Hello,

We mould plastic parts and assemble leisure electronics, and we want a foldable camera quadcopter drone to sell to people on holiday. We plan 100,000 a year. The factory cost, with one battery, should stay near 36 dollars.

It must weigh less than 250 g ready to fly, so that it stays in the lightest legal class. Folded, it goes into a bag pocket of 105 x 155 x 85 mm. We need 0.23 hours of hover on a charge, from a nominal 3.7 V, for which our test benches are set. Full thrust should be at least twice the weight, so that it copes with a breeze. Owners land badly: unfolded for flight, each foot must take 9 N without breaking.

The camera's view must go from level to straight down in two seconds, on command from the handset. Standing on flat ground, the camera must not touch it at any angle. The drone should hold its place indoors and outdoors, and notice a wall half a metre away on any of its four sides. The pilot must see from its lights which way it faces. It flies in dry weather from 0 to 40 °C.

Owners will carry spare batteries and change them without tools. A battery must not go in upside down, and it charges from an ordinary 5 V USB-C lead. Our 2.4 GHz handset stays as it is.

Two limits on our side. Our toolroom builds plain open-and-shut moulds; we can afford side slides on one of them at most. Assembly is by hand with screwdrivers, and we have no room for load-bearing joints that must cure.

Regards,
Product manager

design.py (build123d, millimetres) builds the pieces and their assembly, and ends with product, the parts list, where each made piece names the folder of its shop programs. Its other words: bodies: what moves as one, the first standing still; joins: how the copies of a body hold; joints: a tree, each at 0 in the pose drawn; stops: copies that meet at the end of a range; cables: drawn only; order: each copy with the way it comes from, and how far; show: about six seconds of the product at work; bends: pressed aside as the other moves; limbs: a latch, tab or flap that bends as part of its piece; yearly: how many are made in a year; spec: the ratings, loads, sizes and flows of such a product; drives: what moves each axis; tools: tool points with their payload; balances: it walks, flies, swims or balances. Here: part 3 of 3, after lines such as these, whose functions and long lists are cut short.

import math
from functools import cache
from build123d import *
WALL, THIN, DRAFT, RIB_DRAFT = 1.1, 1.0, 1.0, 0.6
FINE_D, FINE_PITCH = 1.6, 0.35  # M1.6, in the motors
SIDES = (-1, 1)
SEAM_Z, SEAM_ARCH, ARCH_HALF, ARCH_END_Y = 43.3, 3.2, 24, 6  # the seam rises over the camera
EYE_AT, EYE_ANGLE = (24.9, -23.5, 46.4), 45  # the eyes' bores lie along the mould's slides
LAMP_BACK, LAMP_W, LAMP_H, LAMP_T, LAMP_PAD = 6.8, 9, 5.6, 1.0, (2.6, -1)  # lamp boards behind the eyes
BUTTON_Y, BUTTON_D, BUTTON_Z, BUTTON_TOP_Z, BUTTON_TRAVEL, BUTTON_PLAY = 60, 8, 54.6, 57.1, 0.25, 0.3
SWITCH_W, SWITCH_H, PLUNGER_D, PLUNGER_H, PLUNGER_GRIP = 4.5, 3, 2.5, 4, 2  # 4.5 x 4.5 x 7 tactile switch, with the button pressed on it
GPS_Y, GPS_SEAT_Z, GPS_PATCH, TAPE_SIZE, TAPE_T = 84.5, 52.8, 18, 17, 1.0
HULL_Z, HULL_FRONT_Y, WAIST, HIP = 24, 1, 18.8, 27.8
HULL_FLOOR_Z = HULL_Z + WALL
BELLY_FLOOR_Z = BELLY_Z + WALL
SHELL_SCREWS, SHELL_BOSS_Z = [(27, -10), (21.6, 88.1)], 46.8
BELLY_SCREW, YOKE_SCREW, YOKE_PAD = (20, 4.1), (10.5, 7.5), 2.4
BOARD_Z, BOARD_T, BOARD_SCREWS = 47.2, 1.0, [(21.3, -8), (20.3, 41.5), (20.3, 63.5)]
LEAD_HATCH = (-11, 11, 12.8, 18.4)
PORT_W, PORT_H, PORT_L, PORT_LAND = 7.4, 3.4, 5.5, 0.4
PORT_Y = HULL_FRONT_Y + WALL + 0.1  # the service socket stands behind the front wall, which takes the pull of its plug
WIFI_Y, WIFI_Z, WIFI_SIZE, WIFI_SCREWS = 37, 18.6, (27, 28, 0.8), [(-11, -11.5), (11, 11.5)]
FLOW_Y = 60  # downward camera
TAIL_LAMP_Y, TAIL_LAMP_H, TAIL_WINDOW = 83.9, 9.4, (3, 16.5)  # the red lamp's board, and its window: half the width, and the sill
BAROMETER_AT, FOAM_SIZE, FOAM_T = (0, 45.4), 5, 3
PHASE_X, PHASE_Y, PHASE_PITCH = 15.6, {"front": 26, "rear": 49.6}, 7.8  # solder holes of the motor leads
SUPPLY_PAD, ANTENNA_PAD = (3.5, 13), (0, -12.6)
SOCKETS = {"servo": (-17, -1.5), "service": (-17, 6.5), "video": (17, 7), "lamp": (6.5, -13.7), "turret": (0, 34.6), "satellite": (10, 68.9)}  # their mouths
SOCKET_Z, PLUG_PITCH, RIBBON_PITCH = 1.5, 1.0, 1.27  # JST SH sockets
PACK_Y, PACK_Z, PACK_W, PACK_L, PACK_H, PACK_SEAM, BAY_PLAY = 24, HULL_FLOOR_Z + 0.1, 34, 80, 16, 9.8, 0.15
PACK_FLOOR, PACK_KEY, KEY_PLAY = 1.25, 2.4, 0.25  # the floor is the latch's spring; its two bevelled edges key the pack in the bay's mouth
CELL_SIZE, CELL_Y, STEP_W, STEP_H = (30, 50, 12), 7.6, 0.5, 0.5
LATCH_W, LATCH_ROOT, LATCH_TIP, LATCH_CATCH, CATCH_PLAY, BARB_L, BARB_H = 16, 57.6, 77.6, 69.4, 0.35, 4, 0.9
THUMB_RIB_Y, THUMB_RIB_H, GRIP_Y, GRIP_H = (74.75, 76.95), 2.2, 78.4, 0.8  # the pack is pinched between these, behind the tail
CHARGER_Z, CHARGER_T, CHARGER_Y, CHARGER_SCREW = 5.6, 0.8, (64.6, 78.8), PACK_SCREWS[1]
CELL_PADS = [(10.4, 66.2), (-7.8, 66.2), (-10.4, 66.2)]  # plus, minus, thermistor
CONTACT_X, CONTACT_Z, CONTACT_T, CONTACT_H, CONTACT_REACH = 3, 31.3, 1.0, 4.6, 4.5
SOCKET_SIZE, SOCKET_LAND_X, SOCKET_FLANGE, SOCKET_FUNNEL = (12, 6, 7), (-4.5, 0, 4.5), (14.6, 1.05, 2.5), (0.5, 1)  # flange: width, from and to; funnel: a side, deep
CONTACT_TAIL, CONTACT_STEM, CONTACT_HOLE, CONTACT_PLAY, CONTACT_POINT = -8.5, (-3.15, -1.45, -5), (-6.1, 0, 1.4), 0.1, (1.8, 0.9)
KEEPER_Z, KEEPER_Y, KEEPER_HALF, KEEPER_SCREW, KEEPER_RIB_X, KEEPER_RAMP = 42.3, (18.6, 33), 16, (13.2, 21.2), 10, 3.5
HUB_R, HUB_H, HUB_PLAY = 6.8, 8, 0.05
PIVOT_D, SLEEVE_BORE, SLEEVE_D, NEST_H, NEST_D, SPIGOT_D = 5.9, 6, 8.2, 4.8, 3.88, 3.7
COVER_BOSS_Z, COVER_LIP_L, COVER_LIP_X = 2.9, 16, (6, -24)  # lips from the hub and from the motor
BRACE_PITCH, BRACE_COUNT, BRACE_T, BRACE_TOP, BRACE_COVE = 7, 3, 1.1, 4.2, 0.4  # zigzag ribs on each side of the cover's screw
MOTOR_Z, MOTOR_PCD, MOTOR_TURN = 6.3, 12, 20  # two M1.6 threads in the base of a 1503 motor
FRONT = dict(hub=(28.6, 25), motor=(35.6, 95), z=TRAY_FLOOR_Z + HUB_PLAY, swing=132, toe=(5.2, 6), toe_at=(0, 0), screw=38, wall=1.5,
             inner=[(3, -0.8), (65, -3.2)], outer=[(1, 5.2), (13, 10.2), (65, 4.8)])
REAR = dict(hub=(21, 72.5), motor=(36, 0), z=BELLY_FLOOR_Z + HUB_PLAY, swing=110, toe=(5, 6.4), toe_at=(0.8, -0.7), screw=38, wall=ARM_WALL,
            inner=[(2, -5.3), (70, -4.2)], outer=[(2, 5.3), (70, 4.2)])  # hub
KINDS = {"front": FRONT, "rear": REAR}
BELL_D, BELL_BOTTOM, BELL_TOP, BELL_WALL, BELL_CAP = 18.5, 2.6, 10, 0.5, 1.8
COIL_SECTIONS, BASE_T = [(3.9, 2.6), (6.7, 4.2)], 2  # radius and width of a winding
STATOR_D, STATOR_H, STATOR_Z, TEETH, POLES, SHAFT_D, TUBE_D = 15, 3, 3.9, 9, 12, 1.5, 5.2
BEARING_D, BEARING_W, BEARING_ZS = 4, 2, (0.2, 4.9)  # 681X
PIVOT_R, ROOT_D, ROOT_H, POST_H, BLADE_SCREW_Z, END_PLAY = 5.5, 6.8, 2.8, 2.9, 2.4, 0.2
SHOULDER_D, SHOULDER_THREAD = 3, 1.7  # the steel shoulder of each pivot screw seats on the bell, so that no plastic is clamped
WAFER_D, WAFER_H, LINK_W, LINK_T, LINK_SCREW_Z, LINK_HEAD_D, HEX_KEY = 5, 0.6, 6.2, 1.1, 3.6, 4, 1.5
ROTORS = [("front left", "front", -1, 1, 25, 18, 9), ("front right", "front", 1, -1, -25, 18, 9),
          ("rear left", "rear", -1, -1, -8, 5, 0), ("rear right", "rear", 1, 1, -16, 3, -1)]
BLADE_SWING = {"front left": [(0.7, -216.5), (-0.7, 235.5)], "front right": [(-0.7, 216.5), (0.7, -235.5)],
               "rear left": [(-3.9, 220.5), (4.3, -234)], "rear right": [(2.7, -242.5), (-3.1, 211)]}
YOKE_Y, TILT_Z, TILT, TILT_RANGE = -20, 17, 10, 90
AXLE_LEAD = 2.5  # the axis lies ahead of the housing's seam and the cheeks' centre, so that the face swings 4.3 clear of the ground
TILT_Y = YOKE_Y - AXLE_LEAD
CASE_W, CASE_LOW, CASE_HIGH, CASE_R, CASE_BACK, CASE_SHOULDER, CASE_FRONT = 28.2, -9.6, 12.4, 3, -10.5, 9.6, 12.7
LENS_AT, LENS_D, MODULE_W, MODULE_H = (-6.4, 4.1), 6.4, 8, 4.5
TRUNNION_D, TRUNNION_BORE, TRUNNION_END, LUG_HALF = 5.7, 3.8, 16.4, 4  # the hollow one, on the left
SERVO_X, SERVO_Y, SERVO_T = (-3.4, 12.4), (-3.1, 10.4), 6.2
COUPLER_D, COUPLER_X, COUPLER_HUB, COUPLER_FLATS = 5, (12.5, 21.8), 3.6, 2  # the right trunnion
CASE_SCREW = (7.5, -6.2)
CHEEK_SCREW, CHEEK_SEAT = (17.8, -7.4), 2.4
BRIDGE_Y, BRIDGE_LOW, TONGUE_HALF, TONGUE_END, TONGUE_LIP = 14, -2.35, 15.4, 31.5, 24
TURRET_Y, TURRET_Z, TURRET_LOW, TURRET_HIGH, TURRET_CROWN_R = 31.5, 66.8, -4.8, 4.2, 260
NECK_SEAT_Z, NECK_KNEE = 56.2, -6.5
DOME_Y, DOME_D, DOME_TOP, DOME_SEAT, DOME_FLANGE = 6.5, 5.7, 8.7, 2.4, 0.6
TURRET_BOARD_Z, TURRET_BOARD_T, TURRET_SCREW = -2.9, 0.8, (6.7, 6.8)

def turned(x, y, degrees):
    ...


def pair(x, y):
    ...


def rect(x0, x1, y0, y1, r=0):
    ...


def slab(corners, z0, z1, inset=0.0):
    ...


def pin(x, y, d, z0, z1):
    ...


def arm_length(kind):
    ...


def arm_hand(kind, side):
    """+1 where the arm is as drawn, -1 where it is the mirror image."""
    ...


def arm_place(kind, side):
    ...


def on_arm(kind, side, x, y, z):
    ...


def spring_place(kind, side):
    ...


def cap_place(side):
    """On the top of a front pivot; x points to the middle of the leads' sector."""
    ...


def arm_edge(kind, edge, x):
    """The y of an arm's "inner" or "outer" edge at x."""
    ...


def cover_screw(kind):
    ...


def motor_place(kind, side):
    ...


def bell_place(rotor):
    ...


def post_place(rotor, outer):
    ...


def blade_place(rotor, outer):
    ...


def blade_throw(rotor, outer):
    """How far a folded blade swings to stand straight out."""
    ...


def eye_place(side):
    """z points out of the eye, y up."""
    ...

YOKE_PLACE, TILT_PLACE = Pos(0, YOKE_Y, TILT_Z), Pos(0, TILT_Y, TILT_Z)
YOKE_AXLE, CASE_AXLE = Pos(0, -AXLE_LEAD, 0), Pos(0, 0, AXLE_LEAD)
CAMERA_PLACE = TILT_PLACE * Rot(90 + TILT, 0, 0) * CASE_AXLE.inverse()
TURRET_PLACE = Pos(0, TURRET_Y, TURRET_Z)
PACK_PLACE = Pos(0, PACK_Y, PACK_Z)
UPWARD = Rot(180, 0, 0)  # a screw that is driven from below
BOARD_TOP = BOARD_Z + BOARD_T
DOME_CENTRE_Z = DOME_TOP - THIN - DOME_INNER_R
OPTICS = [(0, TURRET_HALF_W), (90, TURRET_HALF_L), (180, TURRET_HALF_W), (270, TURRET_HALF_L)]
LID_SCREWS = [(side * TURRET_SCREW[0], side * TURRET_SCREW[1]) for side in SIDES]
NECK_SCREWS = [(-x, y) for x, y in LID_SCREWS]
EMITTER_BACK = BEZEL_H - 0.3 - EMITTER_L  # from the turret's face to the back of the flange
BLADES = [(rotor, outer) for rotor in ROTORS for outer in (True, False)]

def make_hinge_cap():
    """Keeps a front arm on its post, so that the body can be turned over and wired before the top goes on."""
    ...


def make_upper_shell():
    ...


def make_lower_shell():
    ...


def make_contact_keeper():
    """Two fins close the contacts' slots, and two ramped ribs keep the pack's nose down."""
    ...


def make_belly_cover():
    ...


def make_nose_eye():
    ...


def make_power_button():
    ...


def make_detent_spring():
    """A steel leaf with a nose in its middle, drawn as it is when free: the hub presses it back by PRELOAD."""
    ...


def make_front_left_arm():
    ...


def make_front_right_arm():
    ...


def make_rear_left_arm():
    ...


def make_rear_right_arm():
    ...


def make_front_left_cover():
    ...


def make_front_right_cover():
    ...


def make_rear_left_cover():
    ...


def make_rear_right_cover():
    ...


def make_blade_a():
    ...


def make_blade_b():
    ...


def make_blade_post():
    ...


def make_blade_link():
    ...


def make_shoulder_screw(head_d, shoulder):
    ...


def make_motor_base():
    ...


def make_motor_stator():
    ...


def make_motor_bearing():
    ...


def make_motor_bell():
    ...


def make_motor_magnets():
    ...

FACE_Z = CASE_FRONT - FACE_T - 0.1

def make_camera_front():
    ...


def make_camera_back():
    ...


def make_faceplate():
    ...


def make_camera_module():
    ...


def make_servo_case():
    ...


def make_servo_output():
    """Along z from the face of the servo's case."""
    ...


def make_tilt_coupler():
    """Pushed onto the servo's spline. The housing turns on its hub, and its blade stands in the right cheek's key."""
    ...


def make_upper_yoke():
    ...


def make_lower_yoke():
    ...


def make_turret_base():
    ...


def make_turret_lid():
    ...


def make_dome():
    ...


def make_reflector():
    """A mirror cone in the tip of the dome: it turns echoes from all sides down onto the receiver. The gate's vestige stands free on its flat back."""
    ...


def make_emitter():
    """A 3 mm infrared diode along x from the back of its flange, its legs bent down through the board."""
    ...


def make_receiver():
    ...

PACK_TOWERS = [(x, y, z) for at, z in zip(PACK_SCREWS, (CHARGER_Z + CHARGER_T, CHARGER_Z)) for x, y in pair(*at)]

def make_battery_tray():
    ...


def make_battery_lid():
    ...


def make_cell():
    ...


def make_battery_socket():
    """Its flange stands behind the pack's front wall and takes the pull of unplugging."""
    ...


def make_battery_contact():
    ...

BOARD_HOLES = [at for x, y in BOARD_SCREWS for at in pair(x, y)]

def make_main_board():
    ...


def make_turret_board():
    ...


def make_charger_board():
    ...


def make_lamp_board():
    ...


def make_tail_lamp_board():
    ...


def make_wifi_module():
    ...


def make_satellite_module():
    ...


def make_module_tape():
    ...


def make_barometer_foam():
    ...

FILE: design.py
def make_service_socket():
    with BuildPart() as socket:
        add(slab(rect(-PORT_W / 2, PORT_W / 2, 0, PORT_L), 0, PORT_H))
        add(slab(rect(-PORT_W / 2 + 0.5, PORT_W / 2 - 0.5, -1, 3), 0.5, PORT_H - 0.5), mode=Mode.SUBTRACT)
        add([slab(rect(x - 0.16, x + 0.16, 0.6, 3.2), 1.4, 1.9) for x in (-1.875, -0.625, 0.625, 1.875)])
    return socket.part

def make_switch_body():
    half = SWITCH_W / 2
    with BuildPart() as body:
        add(slab(rect(-half, half, -half, half, 0.3), 0, SWITCH_H))
        add([pin(0, 0, PLUNGER_D + 0.06, SWITCH_H - 0.5, SWITCH_H + 1), pin(0, 0, PLUNGER_D + 0.9, SWITCH_H - 1 - BUTTON_TRAVEL, SWITCH_H - 0.4)], mode=Mode.SUBTRACT)
    return body.part


def make_switch_plunger():
    with BuildPart() as plunger:
        add([pin(0, 0, PLUNGER_D + 0.8, SWITCH_H - 1, SWITCH_H - 0.4), pin(0, 0, PLUNGER_D, SWITCH_H - 0.4, SWITCH_H + PLUNGER_H)])
    return plunger.part


def make_pan_screw(d, length, head_d, head_h):
    with BuildPart() as screw:
        add(pin(0, 0, head_d, 0, head_h))
        fillet(screw.edges().sort_by(Axis.Z)[-1], 0.45 * head_h)
        add(pin(0, 0, d, -length, 0))
        chamfer(screw.edges().sort_by(Axis.Z)[0], 0.12 * d)
        add([slab(rect(-a * d, a * d, -b * d, b * d), 0.4 * head_h, 2) for a, b in ((0.5, 0.12), (0.12, 0.5))], mode=Mode.SUBTRACT)
    return screw.part


def from_below(x, y, z):
    return Pos(x, y, z) * UPWARD


if __name__ == "__main__":
    arms = [(kind, side) for _, kind, side, *_ in ROTORS]
    spring, base, stator, bearing, bell, magnets = make_detent_spring(), make_motor_base(), make_motor_stator(), make_motor_bearing(), make_motor_bell(), make_motor_magnets()
    blade_a, blade_b, blade_post, link = make_blade_a(), make_blade_b(), make_blade_post(), make_blade_link()
    eye, lamp, module, emitter, contact = make_nose_eye(), make_lamp_board(), make_camera_module(), make_emitter(), make_battery_contact()
    screw, long_screw = (make_pan_screw(1.7, length, 3.2, 1.4) for length in (5, 6))
    small_screw, motor_screw = make_pan_screw(1.4, 4, 2.65, 1.15), make_pan_screw(FINE_D, 3, 3.2, 1.3)
    blade_screw, link_screw = make_shoulder_screw(WAFER_D, POST_H + BLADE_SCREW_Z), make_shoulder_screw(LINK_HEAD_D, POST_H + LINK_SCREW_Z)
    cap = make_hinge_cap()
    assembly = Compound(children=[
        Location() * make_lower_shell(),  # Lower shell-1
        Location() * make_upper_shell(),  # Upper shell-1
        Location() * make_belly_cover(),  # Belly cover-1
        *[eye_place(side) * eye for side in SIDES],  # Nose eye
        *[eye_place(side) * Pos(0, 0, -LAMP_BACK) * lamp for side in SIDES],  # Lamp board
        Pos(0, TAIL_LAMP_Y, BELLY_FLOOR_Z) * Plane.XZ.location * make_tail_lamp_board(),  # Tail lamp board-1
        Pos(0, BUTTON_Y, BUTTON_Z) * make_power_button(),  # Power button-1
        Pos(0, BUTTON_Y, BOARD_TOP) * make_switch_body(),  # Switch body-1
        Pos(0, BUTTON_Y, BOARD_TOP) * make_switch_plunger(),  # Switch plunger-1
        Pos(0, 0, BOARD_Z) * make_main_board(),  # Main board-1
        Pos(*BAROMETER_AT, BOARD_TOP) * make_barometer_foam(),  # Barometer foam-1
        Pos(0, GPS_Y, GPS_SEAT_Z - TAPE_T) * make_module_tape(),  # Module tape-1
        Pos(0, GPS_Y, GPS_SEAT_Z - TAPE_T) * make_satellite_module(),  # Satellite module-1
        Pos(0, WIFI_Y, WIFI_Z) * make_wifi_module(),  # Video module-1
        Pos(0, PORT_Y, HULL_FLOOR_Z) * make_service_socket(),  # Service socket-1
        *[Pos(x - CONTACT_T / 2, PACK_Y, CONTACT_Z) * Plane.YZ.location * contact for x, _ in pair(CONTACT_X, 0)],  # Battery contact
        Pos(0, 0, KEEPER_Z) * make_contact_keeper(),  # Contact keeper-1
        arm_place("front", -1) * make_front_left_arm(),  # Front left arm-1
        arm_place("front", 1) * make_front_right_arm(),  # Front right arm-1
        arm_place("rear", -1) * make_rear_left_arm(),  # Rear left arm-1
        arm_place("rear", 1) * make_rear_right_arm(),  # Rear right arm-1
        arm_place("front", -1) * make_front_left_cover(),  # Front left cover-1
        arm_place("front", 1) * make_front_right_cover(),  # Front right cover-1
        arm_place("rear", -1) * make_rear_left_cover(),  # Rear left cover-1
        arm_place("rear", 1) * make_rear_right_cover(),  # Rear right cover-1
        *[spring_place(*arm) * spring for arm in arms],  # Detent spring
        *[cap_place(side) * cap for side in SIDES],  # Hinge cap
        *[motor_place(*arm) * base for arm in arms],  # Motor base
        *[motor_place(*arm) * stator for arm in arms],  # Motor stator
        *[motor_place(*arm) * Pos(0, 0, z) * bearing for arm in arms for z in BEARING_ZS],  # Motor bearing
        *[bell_place(rotor) * bell for rotor in ROTORS],  # Motor bell
        *[bell_place(rotor) * magnets for rotor in ROTORS],  # Motor magnets
        *[post_place(*blade) * blade_post for blade in BLADES],  # Blade post
        *[blade_place(rotor, outer) * blade_a for rotor, outer in BLADES if rotor[3] > 0],  # Blade A
        *[blade_place(rotor, outer) * blade_b for rotor, outer in BLADES if rotor[3] < 0],  # Blade B
        *[bell_place(rotor) * Pos(0, 0, BELL_TOP + POST_H + BLADE_SCREW_Z) * link for rotor in ROTORS[:2]],  # Blade link
        YOKE_PLACE * make_upper_yoke(),  # Upper yoke-1
        YOKE_PLACE * make_lower_yoke(),  # Lower yoke-1
        CAMERA_PLACE * make_camera_front(),  # Camera front-1
        CAMERA_PLACE * make_camera_back(),  # Camera back-1
        CAMERA_PLACE * Pos(0, 0, FACE_Z) * make_faceplate(),  # Faceplate-1
        CAMERA_PLACE * Pos(*LENS_AT, FACE_Z - WALL) * module,  # Camera module-1
        from_below(0, FLOW_Y, BELLY_FLOOR_Z) * module,  # Camera module-2
        CAMERA_PLACE * CASE_AXLE * make_servo_case(),  # Servo case-1
        TILT_PLACE * Plane.YZ.offset(SERVO_X[1]).location * make_servo_output(),  # Servo output-1
        TILT_PLACE * Plane.YZ.offset(COUPLER_X[0]).location * make_tilt_coupler(),  # Tilt coupler-1
        TURRET_PLACE * make_turret_base(),  # Turret base-1
        TURRET_PLACE * make_turret_lid(),  # Turret lid-1
        TURRET_PLACE * Pos(0, DOME_Y, DOME_SEAT) * make_dome(),  # Dome-1
        TURRET_PLACE * Pos(0, DOME_Y, DOME_CENTRE_Z) * make_reflector(),  # Reflector-1
        TURRET_PLACE * Pos(0, 0, TURRET_BOARD_Z) * make_turret_board(),  # Turret board-1
        *[TURRET_PLACE * Rot(0, 0, angle) * Pos(face + EMITTER_BACK, 0, 0) * emitter for angle, face in OPTICS],  # Emitter
        TURRET_PLACE * Pos(0, DOME_Y, TURRET_BOARD_Z + TURRET_BOARD_T) * make_receiver(),  # Receiver-1
        PACK_PLACE * make_battery_tray(),  # Battery tray-1
        PACK_PLACE * make_battery_lid(),  # Battery lid-1
        PACK_PLACE * Pos(0, CELL_Y, PACK_FLOOR) * make_cell(),  # Cell-1
        PACK_PLACE * Pos(0, 0.1, PACK_SEAM - SOCKET_SIZE[2]) * make_battery_socket(),  # Battery socket-1
        PACK_PLACE * Pos(0, 0, CHARGER_Z) * make_charger_board(),  # Charger board-1
        *[from_below(x, y, SHELL_BOSS_Z - WALL) * screw for at in SHELL_SCREWS for x, y in pair(*at)],  # Screw
        *[from_below(x, y, FRONT["z"] + NEST_H - WALL) * screw for x, y in pair(*FRONT["hub"])],  # Screw
        *[from_below(x, y, HULL_Z - WALL) * screw for x, y in pair(*BELLY_SCREW)],  # Screw
        *[from_below(x, y, REAR["z"] + NEST_H - WALL) * screw for x, y in pair(*REAR["hub"])],  # Screw
        *[from_below(x, TURRET_Y + y, NECK_SEAT_Z - WALL) * screw for x, y in NECK_SCREWS],  # Screw
        *[Pos(x, y, BOARD_TOP) * screw for x, y in BOARD_HOLES],  # Screw
        *[Pos(x, y, KEEPER_Z + WALL) * screw for x, y in pair(*KEEPER_SCREW)],  # Screw
        *[YOKE_PLACE * Pos(x, y, CHEEK_SEAT) * long_screw for x, y in pair(*CHEEK_SCREW)],  # Long screw
        *[TURRET_PLACE * from_below(x, y, TURRET_BOARD_Z - WALL) * long_screw for x, y in LID_SCREWS],  # Long screw
        *[from_below(x, y, HULL_Z - YOKE_PAD) * long_screw for x, y in pair(*YOKE_SCREW)],  # Long screw
        *[PACK_PLACE * from_below(x, y, z - WALL) * long_screw for x, y, z in PACK_TOWERS],  # Long screw
        *[from_below(*on_arm(*arm, *cover_screw(arm[0]), COVER_BOSS_Z - THIN)) * small_screw for arm in arms],  # Small screw
        *[CAMERA_PLACE * from_below(x, y, -THIN) * small_screw for x, y in pair(*CASE_SCREW)],  # Small screw
        *[Pos(x, WIFI_Y + y, WIFI_Z + WIFI_SIZE[2]) * small_screw for x, y in WIFI_SCREWS],  # Small screw
        *[motor_place(*arm) * from_below(x, 0, -WALL) * motor_screw for arm in arms for x, _ in pair(MOTOR_PCD / 2, 0)],  # Motor screw
        *[post_place(*blade) * Pos(0, 0, POST_H + LINK_SCREW_Z) * link_screw for blade in BLADES[:4]],  # Link screw
        *[post_place(*blade) * Pos(0, 0, POST_H + BLADE_SCREW_Z) * blade_screw for blade in BLADES[4:]],  # Blade screw
    ])


def numbered(name, count, first=1):
    return [f"{name}-{k}" for k in range(first, first + count)]


def made(name, material, finish, **more):
    return {name: {"folder": name.lower().replace(" ", "_"), "material": material, "finish": finish, **more}}


def thread(male, d, pitch, start, end):
    return {"male": male, "d": d, "pitch": pitch, "from": list(start), "to": list(end)}


def screw_entry(name, d, pitch, length, grams, shoulder=0, material="mild steel S235"):
    return {"bought": name, "material": material, "finish": "nickel steel", "grams": grams, "threads": [thread(True, d, pitch, (0, 0, -shoulder), (0, 0, -shoulder - length))]}


def pivot_screw_entry(head_d, shoulder, grams):
    name = f"propeller shoulder screw M1.6 x {SHOULDER_THREAD}, shoulder {SHOULDER_D} x {shoulder:.1f}, head {head_d}, hexagon socket {HEX_KEY}, class 8.8, with locking patch"
    return screw_entry(name, FINE_D, FINE_PITCH, SHOULDER_THREAD, grams, shoulder, "bolt steel 23MnB4")


SHELL, BLACK = "#4a4a4c plastic", "#242426 plastic"
MOTOR = "brushless outrunner motor 1503, 4000 rpm/V, 3.7 V 6 A"
SERVO = "micro servo 1.7 g, case 13.5 x 6.2 x 16, 3.7 V 0.3 A, 15 mN m, coreless motor with gears and potentiometer, 3 mm spline of 15 teeth"
SWITCH = "tactile switch 4.5 x 4.5 x 7, 1.6 N, 50 mA"
ARM_NAMES = [name.capitalize() for name, *_ in ROTORS]

pieces = {
    **made("Upper shell", "ABS", SHELL), **made("Lower shell", "ABS", SHELL), **made("Belly cover", "ABS", SHELL),
    **made("Nose eye", "PC", "clear"), **made("Power button", "ABS", BLACK), **made("Detent spring", "stainless spring steel 301", "steel", flexible=True),
    **{k: v for name in ARM_NAMES for part in ("arm", "cover") for k, v in made(f"{name} {part}", "PC-ABS", "#303032 plastic").items()},
    **made("Blade A", "PA6", "#3a3a3d plastic"), **made("Blade B", "PA6", "#3a3a3d plastic"), **made("Blade post", "PA6", BLACK), **made("Blade link", "PA6", BLACK),
    **made("Upper yoke", "ABS", BLACK), **made("Lower yoke", "ABS", BLACK), **made("Camera front", "ABS", BLACK), **made("Camera back", "ABS", BLACK),
    **made("Faceplate", "PET", "#c9cacc plastic"), **made("Turret base", "ABS", BLACK), **made("Turret lid", "ABS", BLACK), **made("Dome", "PC", "#101012 plastic"),
    **made("Battery tray", "ABS", BLACK), **made("Battery lid", "ABS", BLACK), **made("Battery contact", "brass C260", "gold"), **made("Contact keeper", "ABS", BLACK),
    **made("Hinge cap", "PC-ABS", BLACK), **made("Tilt coupler", "acetal (POM)", BLACK), **made("Reflector", "ABS", "chrome"),
    **made("Main board", "FR4", "black plastic"), **made("Turret board", "FR4", "green plastic"), **made("Charger board", "FR4", "green plastic"), **made("Lamp board", "FR4", "green plastic"), **made("Tail lamp board", "FR4", "red plastic"),
    **made("Module tape", "foam", "white foam"), **made("Barometer foam", "foam", "black foam"),
    "Motor base": {"bought": MOTOR, "material": "aluminium 6061-T6", "finish": "aluminium", "grams": 1.0,
                   "threads": [thread(False, FINE_D, FINE_PITCH, (x, 0, 0), (x, 0, BASE_T)) for x, _ in pair(MOTOR_PCD / 2, 0)]},
    "Motor stator": {"bought": MOTOR, "material": "copper", "finish": "copper", "grams": 2.7},
    "Motor bearing": {"bought": MOTOR, "material": "bearing steel 100Cr6", "finish": "steel", "grams": 0.1},
    "Motor bell": {"bought": MOTOR, "material": "steel DC01", "finish": "nickel", "grams": 2.4,
                   "threads": [thread(False, FINE_D, FINE_PITCH, (x, 0, BELL_TOP), (x, 0, BELL_TOP - BELL_CAP)) for x, _ in pair(PIVOT_R, 0)]},
    "Motor magnets": {"bought": MOTOR, "material": "sintered steel", "finish": "nickel", "grams": 1.2},
    "Servo case": {"bought": SERVO, "material": "ABS", "finish": BLACK, "grams": 1.6},
    "Servo output": {"bought": SERVO, "material": "acetal (POM)", "finish": "white plastic", "grams": 0.05},
    "Switch body": {"bought": SWITCH, "material": "PA6", "finish": "steel", "grams": 0.08},
    "Switch plunger": {"bought": SWITCH, "material": "PA6", "finish": BLACK, "grams": 0.01},
    "Camera module": {"bought": "camera module 720p with lens and 3 mm flex lead, 2.8 V 0.1 W", "material": "PC", "finish": "#434a55 plastic", "grams": 0.5},
    "Video module": {"bought": "Wi-Fi video and optical-flow module for two cameras, 3.7 V 1 W, with supply pads for a lamp", "material": "FR4", "finish": "blue plastic", "grams": 3},
    "Satellite module": {"bought": "GNSS receiver module with 18 mm patch and compass, 3 V 0.1 W", "material": "FR4", "finish": "#c9b79c plastic", "grams": 5},
    "Service socket": {"bought": "socket 1.25 mm pitch, 4 way, with lead", "material": "PA6", "finish": "#9a7038 plastic", "grams": 0.1},
    "Emitter": {"bought": "LED 3 mm, 940 nm, 1.3 V 100 mA in pulses, 0.04 W", "material": "PC", "finish": "#20222a plastic", "grams": 0.1},
    "Receiver": {"bought": "infrared receiver module IRM-H638T, 38 kHz, 940 nm, with daylight filter and gain control, 3 V 0.002 W", "material": "PC", "finish": "black plastic", "grams": 0.1},
    "Cell": {"bought": "lithium polymer pouch cell 123050, 3.7 V 1800 mAh 15C, with protection and 68 k thermistor", "material": "aluminium 5052-H32", "finish": "aluminium", "grams": 34},
    "Battery socket": {"bought": "blade socket 2 way, 6 mm pitch, 30 A, with mounting flange", "material": "PA6", "finish": BLACK, "grams": 0.9},
    "Screw": screw_entry("thread-forming pan head screw 1.7 x 5", 1.7, -0.64, 5, 0.13),
    "Long screw": screw_entry("thread-forming pan head screw 1.7 x 6", 1.7, -0.64, 6, 0.14),
    "Small screw": screw_entry("thread-forming pan head screw 1.4 x 4", 1.4, -0.5, 4, 0.07),
    "Motor screw": {"bought": "ISO7045 M1.6x3"},  # with a locking patch
    "Blade screw": pivot_screw_entry(WAFER_D, POST_H + BLADE_SCREW_Z, 0.4),
    "Link screw": pivot_screw_entry(LINK_HEAD_D, POST_H + LINK_SCREW_Z, 0.44),
}

FRAME, CAMERA, BATTERY = "frame", "camera", "battery"
bodies = {
    FRAME: ["Lower shell-1"],
    CAMERA: ["Camera front-1", "Camera back-1", "Faceplate-1", "Camera module-1", "Servo case-1", *numbered("Small screw", 2, 5)],
    BATTERY: ["Battery tray-1", "Battery lid-1", "Cell-1", "Battery socket-1", "Charger board-1", *numbered("Long screw", 4, 7)],
    "button": ["Power button-1", "Switch plunger-1"],
}
joins = [
    *[[f"Nose eye-{k}", "Upper shell-1", "glue"] for k in (1, 2)], *[[f"Lamp board-{k}", "Upper shell-1", "glue"] for k in (1, 2)],
    ["Tail lamp board-1", "Belly cover-1", "glue"], ["Service socket-1", "Lower shell-1", "glue"], ["Power button-1", "Switch plunger-1", "press"], ["Tilt coupler-1", "Servo output-1", "press"],
    ["Switch body-1", "Main board-1", "solder"], ["Barometer foam-1", "Main board-1", "glue"],
    ["Module tape-1", "Upper shell-1", "glue"], ["Satellite module-1", "Module tape-1", "glue"],
    ["Faceplate-1", "Camera front-1", "glue"], ["Camera module-1", "Camera front-1", "glue"], ["Camera module-2", "Belly cover-1", "glue"],
    ["Dome-1", "Turret lid-1", "glue"], ["Reflector-1", "Dome-1", "glue"], *[[name, "Turret board-1", "solder"] for name in (*numbered("Emitter", 4), "Receiver-1")],
    ["Cell-1", "Battery tray-1", "glue"],  # by double-sided tape, which is not drawn
]
LATCH_LIFT, THRUST, LANDING = 6.2, 1.0, 9  # degrees; newtons of one rotor at full power, and on one foot in a landing at 20 g
joints = [
    {"name": "camera tilt", "type": "hinge", "on": FRAME, "moves": CAMERA, "at": [0, TILT_Y, TILT_Z], "axis": [1, 0, 0], "range": [-TILT, TILT_RANGE - TILT]},
    {"name": "battery slide", "type": "slide", "on": FRAME, "moves": BATTERY, "at": [0, PACK_Y, PACK_Z + PACK_H / 2], "axis": [0, 1, 0], "range": [0, PACK_L + 2],
     "comes_out": True, "after": {"latch": LATCH_LIFT}, "holds_by": ["latch", "Lower shell-1"]},
    {"name": "button push", "type": "slide", "on": FRAME, "moves": "button", "at": [0, BUTTON_Y, BUTTON_TOP_Z], "axis": [0, 0, -1], "range": [0, BUTTON_TRAVEL],
     "holds_by": ["Switch body-1", "Switch plunger-1"]},
]
stops = [{"joint": "battery slide", "at": 0, "between": ["Battery tray-1", "Lower shell-1"]},
         *[{"joint": "button push", "at": at, "between": ["Switch plunger-1", "Switch body-1"]} for at in (0, BUTTON_TRAVEL)]]
drives = [{"joint": "camera tilt", "by": ["Servo case-1", "Servo output-1"], "rated": 0.005, "peak": 0.015, "speed": 60}]
bends, arm_steps, blade_steps, throws = [], {}, {}, {}
OPEN = {f"{name} fold": KINDS[kind]["swing"] for name, kind, *_ in ROTORS}
UP, DOWN = [0, 0, 1], [0, 0, -1]


def put(copies, way, travel):
    return {"put": [copies] if isinstance(copies, str) else list(copies), "from": [round(v, 4) for v in way], "travel": travel}


for k, rotor in enumerate(ROTORS, 1):
    name, kind, side, spin, *_ = rotor
    arm, cover, two = f"{name.capitalize()} arm-1", f"{name.capitalize()} cover-1", lambda piece, first=2 * k - 1: numbered(piece, 2, first)
    fixed, turning = [f"Motor base-{k}", f"Motor stator-{k}", *two("Motor bearing")], [f"Motor bell-{k}", f"Motor magnets-{k}"]
    links, screws = ([f"Blade link-{k}"], two("Link screw")) if kind == "front" else ([], two("Blade screw", 2 * k - 5))
    blades = two("Blade A" if spin > 0 else "Blade B", 1 if kind == "front" else 3)
    bodies[f"{name} arm"] = [arm, cover, *fixed, *two("Motor screw"), f"Small screw-{k}"]
    bodies[f"{name} rotor"] = [*turning, *two("Blade post"), *links, *screws]
    shell = "Upper shell-1" if kind == "front" else "Belly cover-1"
    joints.append({"name": f"{name} fold", "type": "hinge", "on": FRAME, "moves": f"{name} arm", "at": list(arm_place(kind, side).position), "axis": [0, 0, arm_hand(kind, side)],
                   "range": [0, KINDS[kind]["swing"]], "holds_by": [f"Detent spring-{k}", arm], "lifted": True,
                   "after": {j: a for j, a in OPEN.items() if kind == "rear" and j.startswith("front")}})  # the folded front legs stand in the rear blades' way
    stops += [{"joint": f"{name} fold", "at": angle, "between": [arm, shell]} for angle in (0, KINDS[kind]["swing"])]
    bends.append([f"Detent spring-{k}", arm])
    joints.append({"name": f"{name} spin", "type": "hinge", "on": f"{name} arm", "moves": f"{name} rotor", "at": list((bell_place(rotor) * Pos(0, 0, STATOR_Z)).position), "axis": [0, 0, spin], "after": OPEN})
    drives.append({"joint": f"{name} spin", "by": [f"Motor stator-{k}", f"Motor bell-{k}"], "rated": 0.007, "peak": 0.014, "speed": 14800 * 6})
    for blade, outer, swing in zip(blades, (True, False), BLADE_SWING[name]):
        label = f"{name} {'outer' if outer else 'inner'} blade"
        bodies[label] = [blade]
        joints.append({"name": label + " pivot", "type": "hinge", "on": f"{name} rotor", "moves": label, "at": list(blade_place(rotor, outer).position), "axis": UP,
                       "range": sorted(swing), "after": OPEN, "holds_by": "load"})
        meets = [blades[outer], f"Blade post-{2 * k}" if outer else (links or blades)[0]]
        stops += [{"joint": label + " pivot", "at": angle, "between": [blade, other]} for angle, other in zip(swing, meets)]
        throws[label + " pivot"] = blade_throw(rotor, outer)
    blade_steps[k] = [put(two("Blade post"), UP, 10), put(blades[1], UP, 15), put(blades[0], UP, 15), *[put(link, UP, 10) for link in links], put(screws, UP, 12)]
    arm_steps[k] = {"group": f"{name} arm", "steps": [{"put": [arm]}, put(fixed + turning, UP, 15), put(two("Motor screw"), DOWN, 50), put(cover, UP, 10), put(f"Small screw-{k}", DOWN, 10),
                                                      *(blade_steps[k] if kind == "rear" else [])]}

VIEW = list((CAMERA_PLACE * Pos(0, 0, 1)).position - CAMERA_PLACE.position)
BEHIND = [-v for v in VIEW]
order = [
    {"put": ["Lower shell-1"]},
    put(numbered("Battery contact", 2), UP, 25), put("Contact keeper-1", UP, 20), put(numbered("Screw", 2, 19), UP, 15),  # the contacts come with their leads soldered on
    put("Service socket-1", UP, 30),
    put(numbered("Detent spring", 2), UP, 12), arm_steps[1], arm_steps[2], put(["@front left arm"], UP, 55), put(["@front right arm"], UP, 55),
    put(numbered("Hinge cap", 2), UP, 8), put(numbered("Screw", 2, 5), DOWN, 30),
    {"group": "servo", "steps": [{"put": ["Servo case-1", "Servo output-1"]}, put("Tilt coupler-1", [1, 0, 0], 6)]},
    {"group": "camera", "steps": [{"put": ["Camera front-1"]}, put("Camera module-1", BEHIND, 16), put("@servo", BEHIND, 12), put("Camera back-1", BEHIND, 10),
                                  put(numbered("Small screw", 2, 5), BEHIND, 16), put("Faceplate-1", VIEW, 5)]},
    {"group": "yoke", "steps": [{"put": ["Lower yoke-1"]}, put("@camera", UP, 25), put("Upper yoke-1", UP, 20), put(numbered("Long screw", 2), UP, 15)]},
    put("@yoke", DOWN, 20), put(numbered("Long screw", 2, 5), DOWN, 20),
    arm_steps[3], arm_steps[4],
    {"group": "belly", "steps": [{"put": ["Belly cover-1"]}, put("Camera module-2", UP, 14), put("Tail lamp board-1", UP, 14), put("Video module-1", UP, 10), put(numbered("Small screw", 2, 7), UP, 12),
                                 put(numbered("Detent spring", 2, 3), UP, 12), put("@rear left arm", UP, 28), put("@rear right arm", UP, 28)]},
    put("@belly", DOWN, 40), put(numbered("Screw", 4, 7), DOWN, 18),  # its leads are drawn up through the hull, which is still open and empty
    {"group": "main board", "steps": [{"put": ["Main board-1"]}, put(["Switch body-1", "Switch plunger-1"], UP, 5), put("Power button-1", UP, 5), put("Barometer foam-1", UP, 5)]},
    put("@main board", UP, 15), put(numbered("Screw", 6, 13), UP, 10),  # now all leads are soldered and plugged from above, and the motors are tried
    {"group": "turret board", "steps": [{"put": ["Turret board-1"]}, put("Receiver-1", UP, 6), put(numbered("Emitter", 4), UP, 6)]},
    {"group": "dome", "steps": [{"put": ["Dome-1"]}, put("Reflector-1", DOWN, 8)]},
    {"group": "turret lid", "steps": [{"put": ["Turret lid-1"]}, put("@dome", DOWN, 14)]},
    {"group": "turret", "steps": [{"put": ["Turret base-1"]}, put("@turret board", UP, 10), put("@turret lid", UP, 14), put(numbered("Long screw", 2, 3), DOWN, 16)]},
    {"group": "top", "steps": [
        {"put": ["Upper shell-1"]},
        *[{"put": [f"Nose eye-{k}"], "path": [[*turned(0, 3.2, side * EYE_ANGLE), 0], [0, 0, -12]]} for k, side in enumerate(SIDES, 1)],
        put(numbered("Lamp board", 2), DOWN, 12), put("Module tape-1", DOWN, 14), put("Satellite module-1", DOWN, 14),
        put("@turret", UP, 10), put(numbered("Screw", 2, 11), DOWN, 20)]},
    put("@top", UP, 25), put(numbered("Screw", 4), DOWN, 48),
    *blade_steps[1], *blade_steps[2],
    {"group": "battery", "steps": [{"put": ["Battery tray-1"]}, put("Battery socket-1", UP, 10), put("Cell-1", UP, 12), put("Charger board-1", UP, 8),
                                   put("Battery lid-1", UP, 12), put(numbered("Long screw", 4, 7), DOWN, 14)]},
    put("@battery", [0, 1, 0], PACK_L + 4),
]


def lead(d, colour, *legs):
    """A cable through legs of (body, points). A point is (x, y, z), or that and a direction; without one it follows its neighbours."""
    points = [(body, Vector(p[:3]), p[3:]) for body, places in legs for p in places]
    through = []
    for k, (body, p, way) in enumerate(points):
        before, after = points[max(k - 1, 0)][1], points[min(k + 1, len(points) - 1)][1]
        way = Vector(way) if way else sum((v.normalized() for v in (p - before, after - p) if v.length), Vector())
        through.append([body, [round(v, 2) for v in p], [round(v, 3) for v in way.normalized()]])
    return {"d": d, "finish": f"{colour} rubber", "through": through}


def ribbon(d, colours, first, last, *legs):
    """Wires side by side along one way; first and last are the steps from wire to wire at its two ends, and it lies close between them."""
    way = lead(d, "", *legs)["through"]
    steps = [Vector(first).normalized()]
    for (_, _, before), (_, _, along) in zip(way, way[1:]):
        middle = (Vector(before) + Vector(along)).normalized()
        steps.append(steps[-1] - middle * 2 * steps[-1].dot(middle))
    twist = (steps[-1].get_signed_angle(Vector(last), Vector(way[-1][2])) + 90) % 180 - 90
    for k, (_, _, along) in enumerate(way):
        pitch = Vector(first).length if k == 0 else Vector(last).length if k == len(way) - 1 else d + 0.05
        steps[k] = steps[k].rotate(Axis((0, 0, 0), along), twist * max(0, k + 4 - len(way)) / 3) * pitch
    return [lead(d, colour, *[(body, [(*(Vector(p) + step * (n - (len(colours) - 1) / 2)), *along)]) for (body, p, along), step in zip(way, steps)]) for n, colour in enumerate(colours)]


def placed(place, points, hand=1):
    """Points and directions of a piece's own frame in the product's; hand -1 mirrors their y first."""
    def move(x, y, z):
        return (place * Pos(x, hand * y, z)).position

    return [(*move(*p[:3]), *(move(*p[3:]) - place.position if p[3:] else ())) for p in points]


def on_side(side, points):
    return [tuple(side * v if k % 3 == 0 else v for k, v in enumerate(p)) for p in points]


def round_hub(angle, z, rise=0.0, r=HUB_R - 1.95):
    return (*turned(r, 0, angle), z, *turned(0, 1, angle), rise)


def motor_lead(rotor, k):
    name, kind, side, *_ = rotor
    x, z, hole_y = arm_length(kind), 3.6 - 0.92 * k, PHASE_Y[kind] + (k - 1 if kind == "front" else 1 - k) * PHASE_PITCH
    slant = arm_edge(kind, "outer", 0) - arm_edge(kind, "outer", 1)
    arm = [(x + 1.4 * k, 4.2, MOTOR_Z, -1, -0.1, -1), (x - 6.5, 2.6 - 0.65 * k, BRACE_TOP + 0.1 - 0.6 * k, -1, -0.15, 0.1 * k),
           *[(along, arm_edge(kind, "outer", along) - KINDS[kind]["wall"] - 0.8 - 0.95 * k, BRACE_TOP + 0.55, -1, slant, 0) for along in (x - 13, 21)]]
    hole = (PHASE_X, hole_y, BOARD_TOP, *DOWN)
    if kind == "front":  # they wind on and off the sleeve, always one way, and leave over the hub's rim; a loop over the board takes up their 11 mm
        (hx, hy), rim, top, turn = FRONT["hub"], FRONT["z"] + HUB_H + 0.55, BOARD_TOP + 4.6, 3.4
        arm += [(7.5, 3.4, z + 2.9, -1, 0, 0.1), round_hub(50, z + 3.4, 0.1, HUB_R - 1.75)]
        hub = [(*turned(HUB_R - 1.75, 0, -104), FRONT["z"] + z + 3.5, *turned(0, -1, -104), 0.15), (*turned(HUB_R - 1.75, 0, -135 - 13 * k), rim - 0.2 - 0.3 * k, *turned(0, -1, -122 - 15 * k), 0.45)]
        frame = [(hx + p[0], hy + p[1], *p[2:]) for p in hub]
        frame += [(20.6, 23.8 + 2.5 * k, rim + 0.45, -0.8, 0.3 + 0.35 * k, 0.1), (11.5, hole_y + 2 * turn, top, -1, 0, 0), (11.5 - turn, hole_y + turn, top - 0.5, 0, -1, -0.1),
                  (11.7, hole_y, top - 1, 1, 0, 0), hole]
    else:  # round the sleeve, up through the hip, and forward over the board
        (hx, hy), angle, top = REAR["hub"], 45 + 18 * k, BOARD_TOP + 3.2 + 0.5 * k
        arm += [(8, 2, z + 0.2, -1, 0, -0.1), round_hub(52, z)]
        hub = [round_hub(5, REAR["z"] + z + 0.1, 0.1), *[round_hub(angle - 32, REAR["z"] + z + 1, 0.5)] * (k > 1), (*turned(HUB_R - 1.95, 0, angle), HULL_Z - 1.2, 0, 0, 1)]
        frame = [(hx + p[0], hy + p[1], *p[2:]) for p in hub]
        frame += [(*frame[-1][:2], HULL_Z + 4, 0, 0, 1), (23 - 1.3 * k, hy + 3.5, SEAM_Z + 2, 0, 0, 1), (21 - 1.2 * k, 69, top, -0.3, -1, 0), (PHASE_X + 1.1 * k * (2 - k) - 0.6 * k, hole_y + 4, top, 0, -1, 0), hole]
    return lead(0.9, ("red", "black", "blue")[k], (f"{name} arm", placed(arm_place(kind, side), arm, arm_hand(kind, side))), (FRAME, on_side(side, frame)))


def mouth(name, *way):
    return (*SOCKETS[name], PLUG_Z, *way)


def u_turn(x, y, z0, z1, way):
    """A lead that runs along y in the direction way turns back at y, from the height z0 to z1."""
    return [(x, y, z0, 0, way, 0), (x, y + way * abs(z1 - z0) / 2, (z0 + z1) / 2, 0, 0, z1 - z0), (x, y, z1, 0, -way, 0)]


def coil(x, y, z, r):
    """Three quarters of a rising turn about (x, y), from its side toward -x."""
    return [(x - dx, y - dy, z + a ** 2 / 10000, dy / r, -dx / r, a / 600) for a in range(0, 271, 45) for dx, dy in [turned(r, 0, a)]]


def through_yoke(gap, z, x):
    """Out of the hollow trunnion, through the left cheek and the bridge to the tongue's notch."""
    return placed(YOKE_PLACE, [(-TRUNNION_END - 0.4, gap - AXLE_LEAD, 0, -1, 0, 0), (-20 + gap, 4.5 - AXLE_LEAD, z / 2, 0, 1, 0.1), (-19.5 + gap, 13, z, 0, 1, 0), (-15, 17.3 - gap, z, 1, 0, 0), (x - 5, 17.6 - gap, z, 1, 0.1, 0),
                               (x, 23, z, 0, 1, 0), (x, TONGUE_END, z, 0, 1, 0)])


WIFI_TOP, WIFI_FRONT, WIFI_REAR = WIFI_Z + WIFI_SIZE[2], WIFI_Y - WIFI_SIZE[1] / 2, WIFI_Y + WIFI_SIZE[1] / 2

HATCH_Y, PLUG_Z, FOUR_WAY = (LEAD_HATCH[2] + LEAD_HATCH[3]) / 2, BOARD_TOP + SOCKET_Z, ("red", "white", "yellow", "black")
LOOP_LOW, LOOP_HIGH, FOLD_LOW = BOARD_TOP + 2, BOARD_TOP + 5.5, BELLY_FLOOR_Z + 0.35  # slack, so that the top and the belly cover lift off while plugged
# Rails
#   VBAT  3.7 V, 19 A at full throttle, 6 A in hover, 24 A as all rotors speed up: cell with its protection, pack socket, two blade contacts, two 18 AWG leads, the planes of the main board.
#   VSW   3.7 V, 0.7 A: from VBAT through a 1.5 A resettable fuse and the soft switch that the power button turns on; feeds servo, video module, lamps and the regulator.
#   +3V0  3.0 V, 0.12 A, 0.19 A in an infrared pulse: regulator on VSW; feeds processor, radio, inertial sensor, barometer, turret and satellite module.
#   +3V0D 3.0 V, 0.03 A: regulator on VBAT; feeds the four commutators, which sleep with all gates off while no throttle pulses come.
#   VBUS  5 V, 0.8 A: USB-C inlet of the pack; a step-down charger (0.9 A, 0.3 W lost) feeds the cell through three leads (plus, minus, thermistor).
# Loads
#   Four motors, 6 A each when turning: a three-phase bridge each (15 A lasting, 60 A in pulses), three leads through arm and hub, soldered. No encoders or brakes: back-EMF times them.
#   A blocked motor can draw 17 A. There is no shunt: its commutator misses the next zero crossing, opens the bridge within 50 ms (3 K in the winding) and retries at a quarter of the duty.
#   If that fails, it says so on its throttle line, and the processor ends the throttle pulses to all four until the pilot starts them again.
#   Tilt servo, 0.3 A: processor pin, three-way ribbon through the left trunnion to the servo socket.
#   Front and downward camera: flex leads to the video module, which has a five-way ribbon (two grounds) to the video socket and an antenna wire of its own.
#   Turret: seven-way ribbon through its neck; four timer outputs send 38 kHz bursts in turn, and the receiver reports the echo.
#   Satellite module and compass: six-way ribbon. Nose lamps: a transistor, and two leads each.
#   Red tail lamp, 20 mA: a resistor on its own board, and two leads from the video module's supply pads.
#   Stop: the handset's stop key comes by the radio and its antenna wire; it, or a long press of the button, ends the throttle pulses, and all bridges open.
# Ribbons and the nose lamps' leads end in keyed plugs, which are not drawn; the tail lamp's leads are soldered
cables = [
    *[motor_lead(rotor, k) for rotor in ROTORS for k in range(3)],
    # the supply leads are long enough to be threaded and soldered with the board held clear, and then fold into the nose
    *[lead(1.8, colour, (FRAME, on_side(side, [(CONTACT_X, PACK_Y + CONTACT_TAIL, CONTACT_Z, 0, -1, 0), *coil(CONTACT_X + 6, 9.2, CONTACT_Z, 6), (*SUPPLY_PAD, BOARD_Z, *UP)])))
      for side, colour in zip(SIDES, ("black", "red"))],
    lead(0.4, "orange", (CAMERA, placed(CAMERA_PLACE, [(*LENS_AT, FACE_Z - WALL - MODULE_H, 0, 0, -1), (-8, 2, AXLE_LEAD + 0.6), (-13, 0, AXLE_LEAD - 0.6, -1, 0, 0)])),
         (FRAME, [*through_yoke(0.6, 1.6, -2.5), (-2.5, 19, FOLD_LOW, 0, 1, 0), *u_turn(-2.5, WIFI_Y, FOLD_LOW, FOLD_LOW + 2.7, 1), *u_turn(-3.5, WIFI_FRONT - 1.5, FOLD_LOW + 2.7, WIFI_TOP + 1, -1),
                  (-3.5, WIFI_FRONT, WIFI_TOP + 1, 0, 1, 0)])),
    lead(0.4, "orange", (FRAME, [(0, FLOW_Y - 1, BELLY_FLOOR_Z + MODULE_H, 0, -1, 1), (0, WIFI_REAR, WIFI_TOP + 1, 0, -1, 0)])),
    *[lead(0.6, colour, (FRAME, [(x, WIFI_REAR - 1.5, WIFI_TOP, 0, 1, 1), (x, WIFI_REAR + 4, WIFI_TOP + 1, 0, 1, -0.2), (x, FLOW_Y + 8, BELLY_FLOOR_Z + 3), (pad, TAIL_LAMP_Y - LAMP_T, BELLY_FLOOR_Z + 3, 0, 1, 0)]))
      for x, pad, colour in ((6.6, -LAMP_PAD[0], "black"), (8, LAMP_PAD[0], "red"))],
    *ribbon(0.5, ("orange", "red", "brown"), (0, 0, 0.55), (0, PLUG_PITCH, 0), (CAMERA, placed(CAMERA_PLACE, [(SERVO_X[0], -1, AXLE_LEAD + 0.6, -1, 0, 0), (-13, 0, AXLE_LEAD + 0.6, -1, 0, 0)])),
            (FRAME, [*through_yoke(-0.6, 3, -5), (-5.5, HATCH_Y, HULL_Z + 0.5, *UP), (-9, 10, 33), (-17, 5, 41), (-22.6, 0.5, 46, 0, -0.6, 1), mouth("servo", 1, 0, 0)])),
    *ribbon(0.5, (*FOUR_WAY, "black"), (PLUG_PITCH, 0, 0), (0, PLUG_PITCH, 0),
            (FRAME, [(5.5, WIFI_FRONT, WIFI_TOP + 1.4, 0, -1, 0), *u_turn(5.5, WIFI_FRONT - 3, WIFI_TOP + 1.4, WIFI_Z - 1.2, -1), *u_turn(5.5, WIFI_Y, WIFI_Z - 0.5, FOLD_LOW, 1),
                     (5.5, HATCH_Y + 4, FOLD_LOW, 0, -1, 0), (5.5, HATCH_Y, FOLD_LOW + 4, *UP), (6.5, HATCH_Y, HULL_Z + 1, 0.1, 0, 1), (9.5, 10, 34), (14.5, 7.5, 40.5), (22, SOCKETS["video"][1], 46.5, *UP), mouth("video", -1, 0, 0)])),
    *ribbon(0.5, FOUR_WAY, (-1.25, 0, 0), (0, PLUG_PITCH, 0),
            (FRAME, [(0, PORT_Y + PORT_L, HULL_FLOOR_Z + PORT_H / 2, 0, 1, 0), (-1, 12, 33, -0.2, 0, 1), (-12, 10.5, 41), (-22, 6.5, 46, *UP), mouth("service", 1, 0, 0)])),
    *ribbon(0.5, ("red", "white", "yellow", "green", "blue", "grey", "black"), (RIBBON_PITCH, 0, 0), (PLUG_PITCH, 0, 0),
            (FRAME, [(0, TURRET_Y, TURRET_Z + TURRET_BOARD_Z, *DOWN), (0, TURRET_Y, NECK_SEAT_Z - 0.5, *DOWN), (0, TURRET_Y - 2.2, LOOP_HIGH, 0, -1, 0), *u_turn(0, 2, LOOP_HIGH, LOOP_LOW, -1),
                     (0, TURRET_Y - 5, LOOP_LOW, 0, 1, 0), mouth("turret", 0, 1, 0)])),
    *ribbon(0.5, ("red", "white", "yellow", "green", "blue", "black"), (-PLUG_PITCH, 0, 0), (PLUG_PITCH, 0, 0),
            (FRAME, [mouth("satellite", 0, 1, 0), *u_turn(SOCKETS["satellite"][0], SOCKETS["satellite"][1] + 2.5, PLUG_Z, LOOP_HIGH, 1), *u_turn(7, 49, LOOP_HIGH, LOOP_LOW, -1),
                     *[(4, y, LOOP_LOW, 0, 1, 0) for y in (BUTTON_Y - 3, GPS_Y - 15)], (4, GPS_Y - 12, BOARD_TOP, 0, 0.5, -1), (4, GPS_Y - 7, BOARD_Z - 1.1, 0, 1, 0)])),
    *[lead(0.6, colour, (FRAME, [*placed(eye_place(side), [(x, y, -LAMP_BACK, 0, 0, -1)]), *on_side(side, way), *on_side(side, [(SOCKETS["lamp"][0] + gap, *mouth("lamp", 0, 1, 0)[1:])])]))
      for side in SIDES for (x, y), colour in zip(pair(*LAMP_PAD), ("black", "red"))
      for gap, way in [(0.5, [(15.2, -19.6, 46.2, -1, -0.2, 0.4), (13, -24, 48.5, 0, -1, 0.3), (10, -27.5, 49.5, -1, 0, 0), (7, -24, 49.5, 0, 1, 0)]) if side * x < 0 else
                       (-0.5, [(17.5, -15.3, 46.4, -1, 0, 0.4), (14, -24, 49.5, 0, -1, 0), (10, -28.5, 49.7, -1, 0, 0), (6, -24, 49.5, 0, 1, 0)])]],
    # the radio's and the video module's antenna: wires that end free
    lead(0.6, "grey", (FRAME, [(*ANTENNA_PAD, BOARD_TOP, *UP), (0, -15, BOARD_TOP + 2.4, 0, -1, 0), (2, -26, 48.5), (12, -28.5, 46.6), (15.5, -26.5, 44.3)])),
    lead(0.8, "grey", (FRAME, [(-11, WIFI_REAR - 3, WIFI_TOP, 0, 1, 1), (-11, WIFI_REAR + 4, WIFI_TOP + 1, 0, 1, -0.2), (-8, 68, BELLY_FLOOR_Z + 1.5), (0, 77, BELLY_FLOOR_Z + 0.4, 1, 0.6, 0)])),
    *[lead(0.5, colour, (BATTERY, placed(PACK_PLACE, [(x, CELL_Y, PACK_SEAM + 2.6, 0, -1, 0), *u_turn(x, 3.2, PACK_SEAM + 3.5, PACK_SEAM + 0.3, -1), (x, SOCKET_SIZE[1] - 1, PACK_SEAM, 0, 1, -0.2)])))  # the cell's flat tabs, folded
      for (x, _), colour in zip(pair(CONTACT_X, 0), ("black", "red"))],
    *[lead(0.7, colour, (BATTERY, placed(PACK_PLACE, [(x, CELL_Y + CELL_SIZE[1], CHARGER_Z + CHARGER_T + 3, 0, 1, 0), (x, y, CHARGER_Z + CHARGER_T, *DOWN)]))) for (x, y), colour in zip(CELL_PADS, ("red", "black", "white"))],
]

product = {
    "name": "Folding camera quadcopter", "yearly": 100000, "balances": True,
    "pieces": pieces, "bodies": bodies, "joins": joins, "joints": joints, "stops": stops, "bends": bends, "drives": drives,
    "limbs": [{"name": "latch", "of": "Battery tray-1", "box": [[-LATCH_W / 2 - 0.4, LATCH_ROOT + 0.5, -THUMB_RIB_H - 0.2], [LATCH_W / 2 + 0.4, LATCH_TIP + 0.4, PACK_FLOOR + 0.2]],
               "at": [0, PACK_Y + LATCH_ROOT, PACK_Z + PACK_FLOOR / 2], "axis": [1, 0, 0], "range": [0, LATCH_LIFT]}],
    "tools": [{"on": "Faceplate-1", "at": list((CAMERA_PLACE * Pos(*LENS_AT, CASE_FRONT)).position), "payload_kg": 0}],
    "cables": cables, "order": order,
    "show": [{"move": {j: a for j, a in OPEN.items() if j.startswith("front")}, "seconds": 0.9},
             {"move": {j: a for j, a in OPEN.items() if j.startswith("rear")}, "seconds": 0.9},
             {"move": {"button push": BUTTON_TRAVEL}, "seconds": 0.2}, {"light": True, "seconds": 0.2},
             {"move": {**throws, "button push": 0}, "seconds": 0.7},
             {"move": {**{f"{name} spin": 1440 for name, *_ in ROTORS}, "camera tilt": TILT_RANGE - TILT}, "seconds": 2, "steady": True},
             {"move": {**{f"{name} spin": 2520 for name, *_ in ROTORS}, "camera tilt": -TILT}, "seconds": 1.5, "steady": True}],
    "spec": {"grams": 175, "size": [92, 140, 76], "volts": 3.7, "run_hours": 0.23,
             "loads": [{"on": base, "newtons": THRUST, "way": UP} for base in numbered("Motor base", len(ROTORS))]
             + [{"on": f"{name.capitalize()} arm-1", "newtons": LANDING, "way": UP, "at": list(on_arm(kind, side, arm_length(kind), 0, -KINDS[kind]["z"]))} for name, kind, side, *_ in ROTORS]},
}
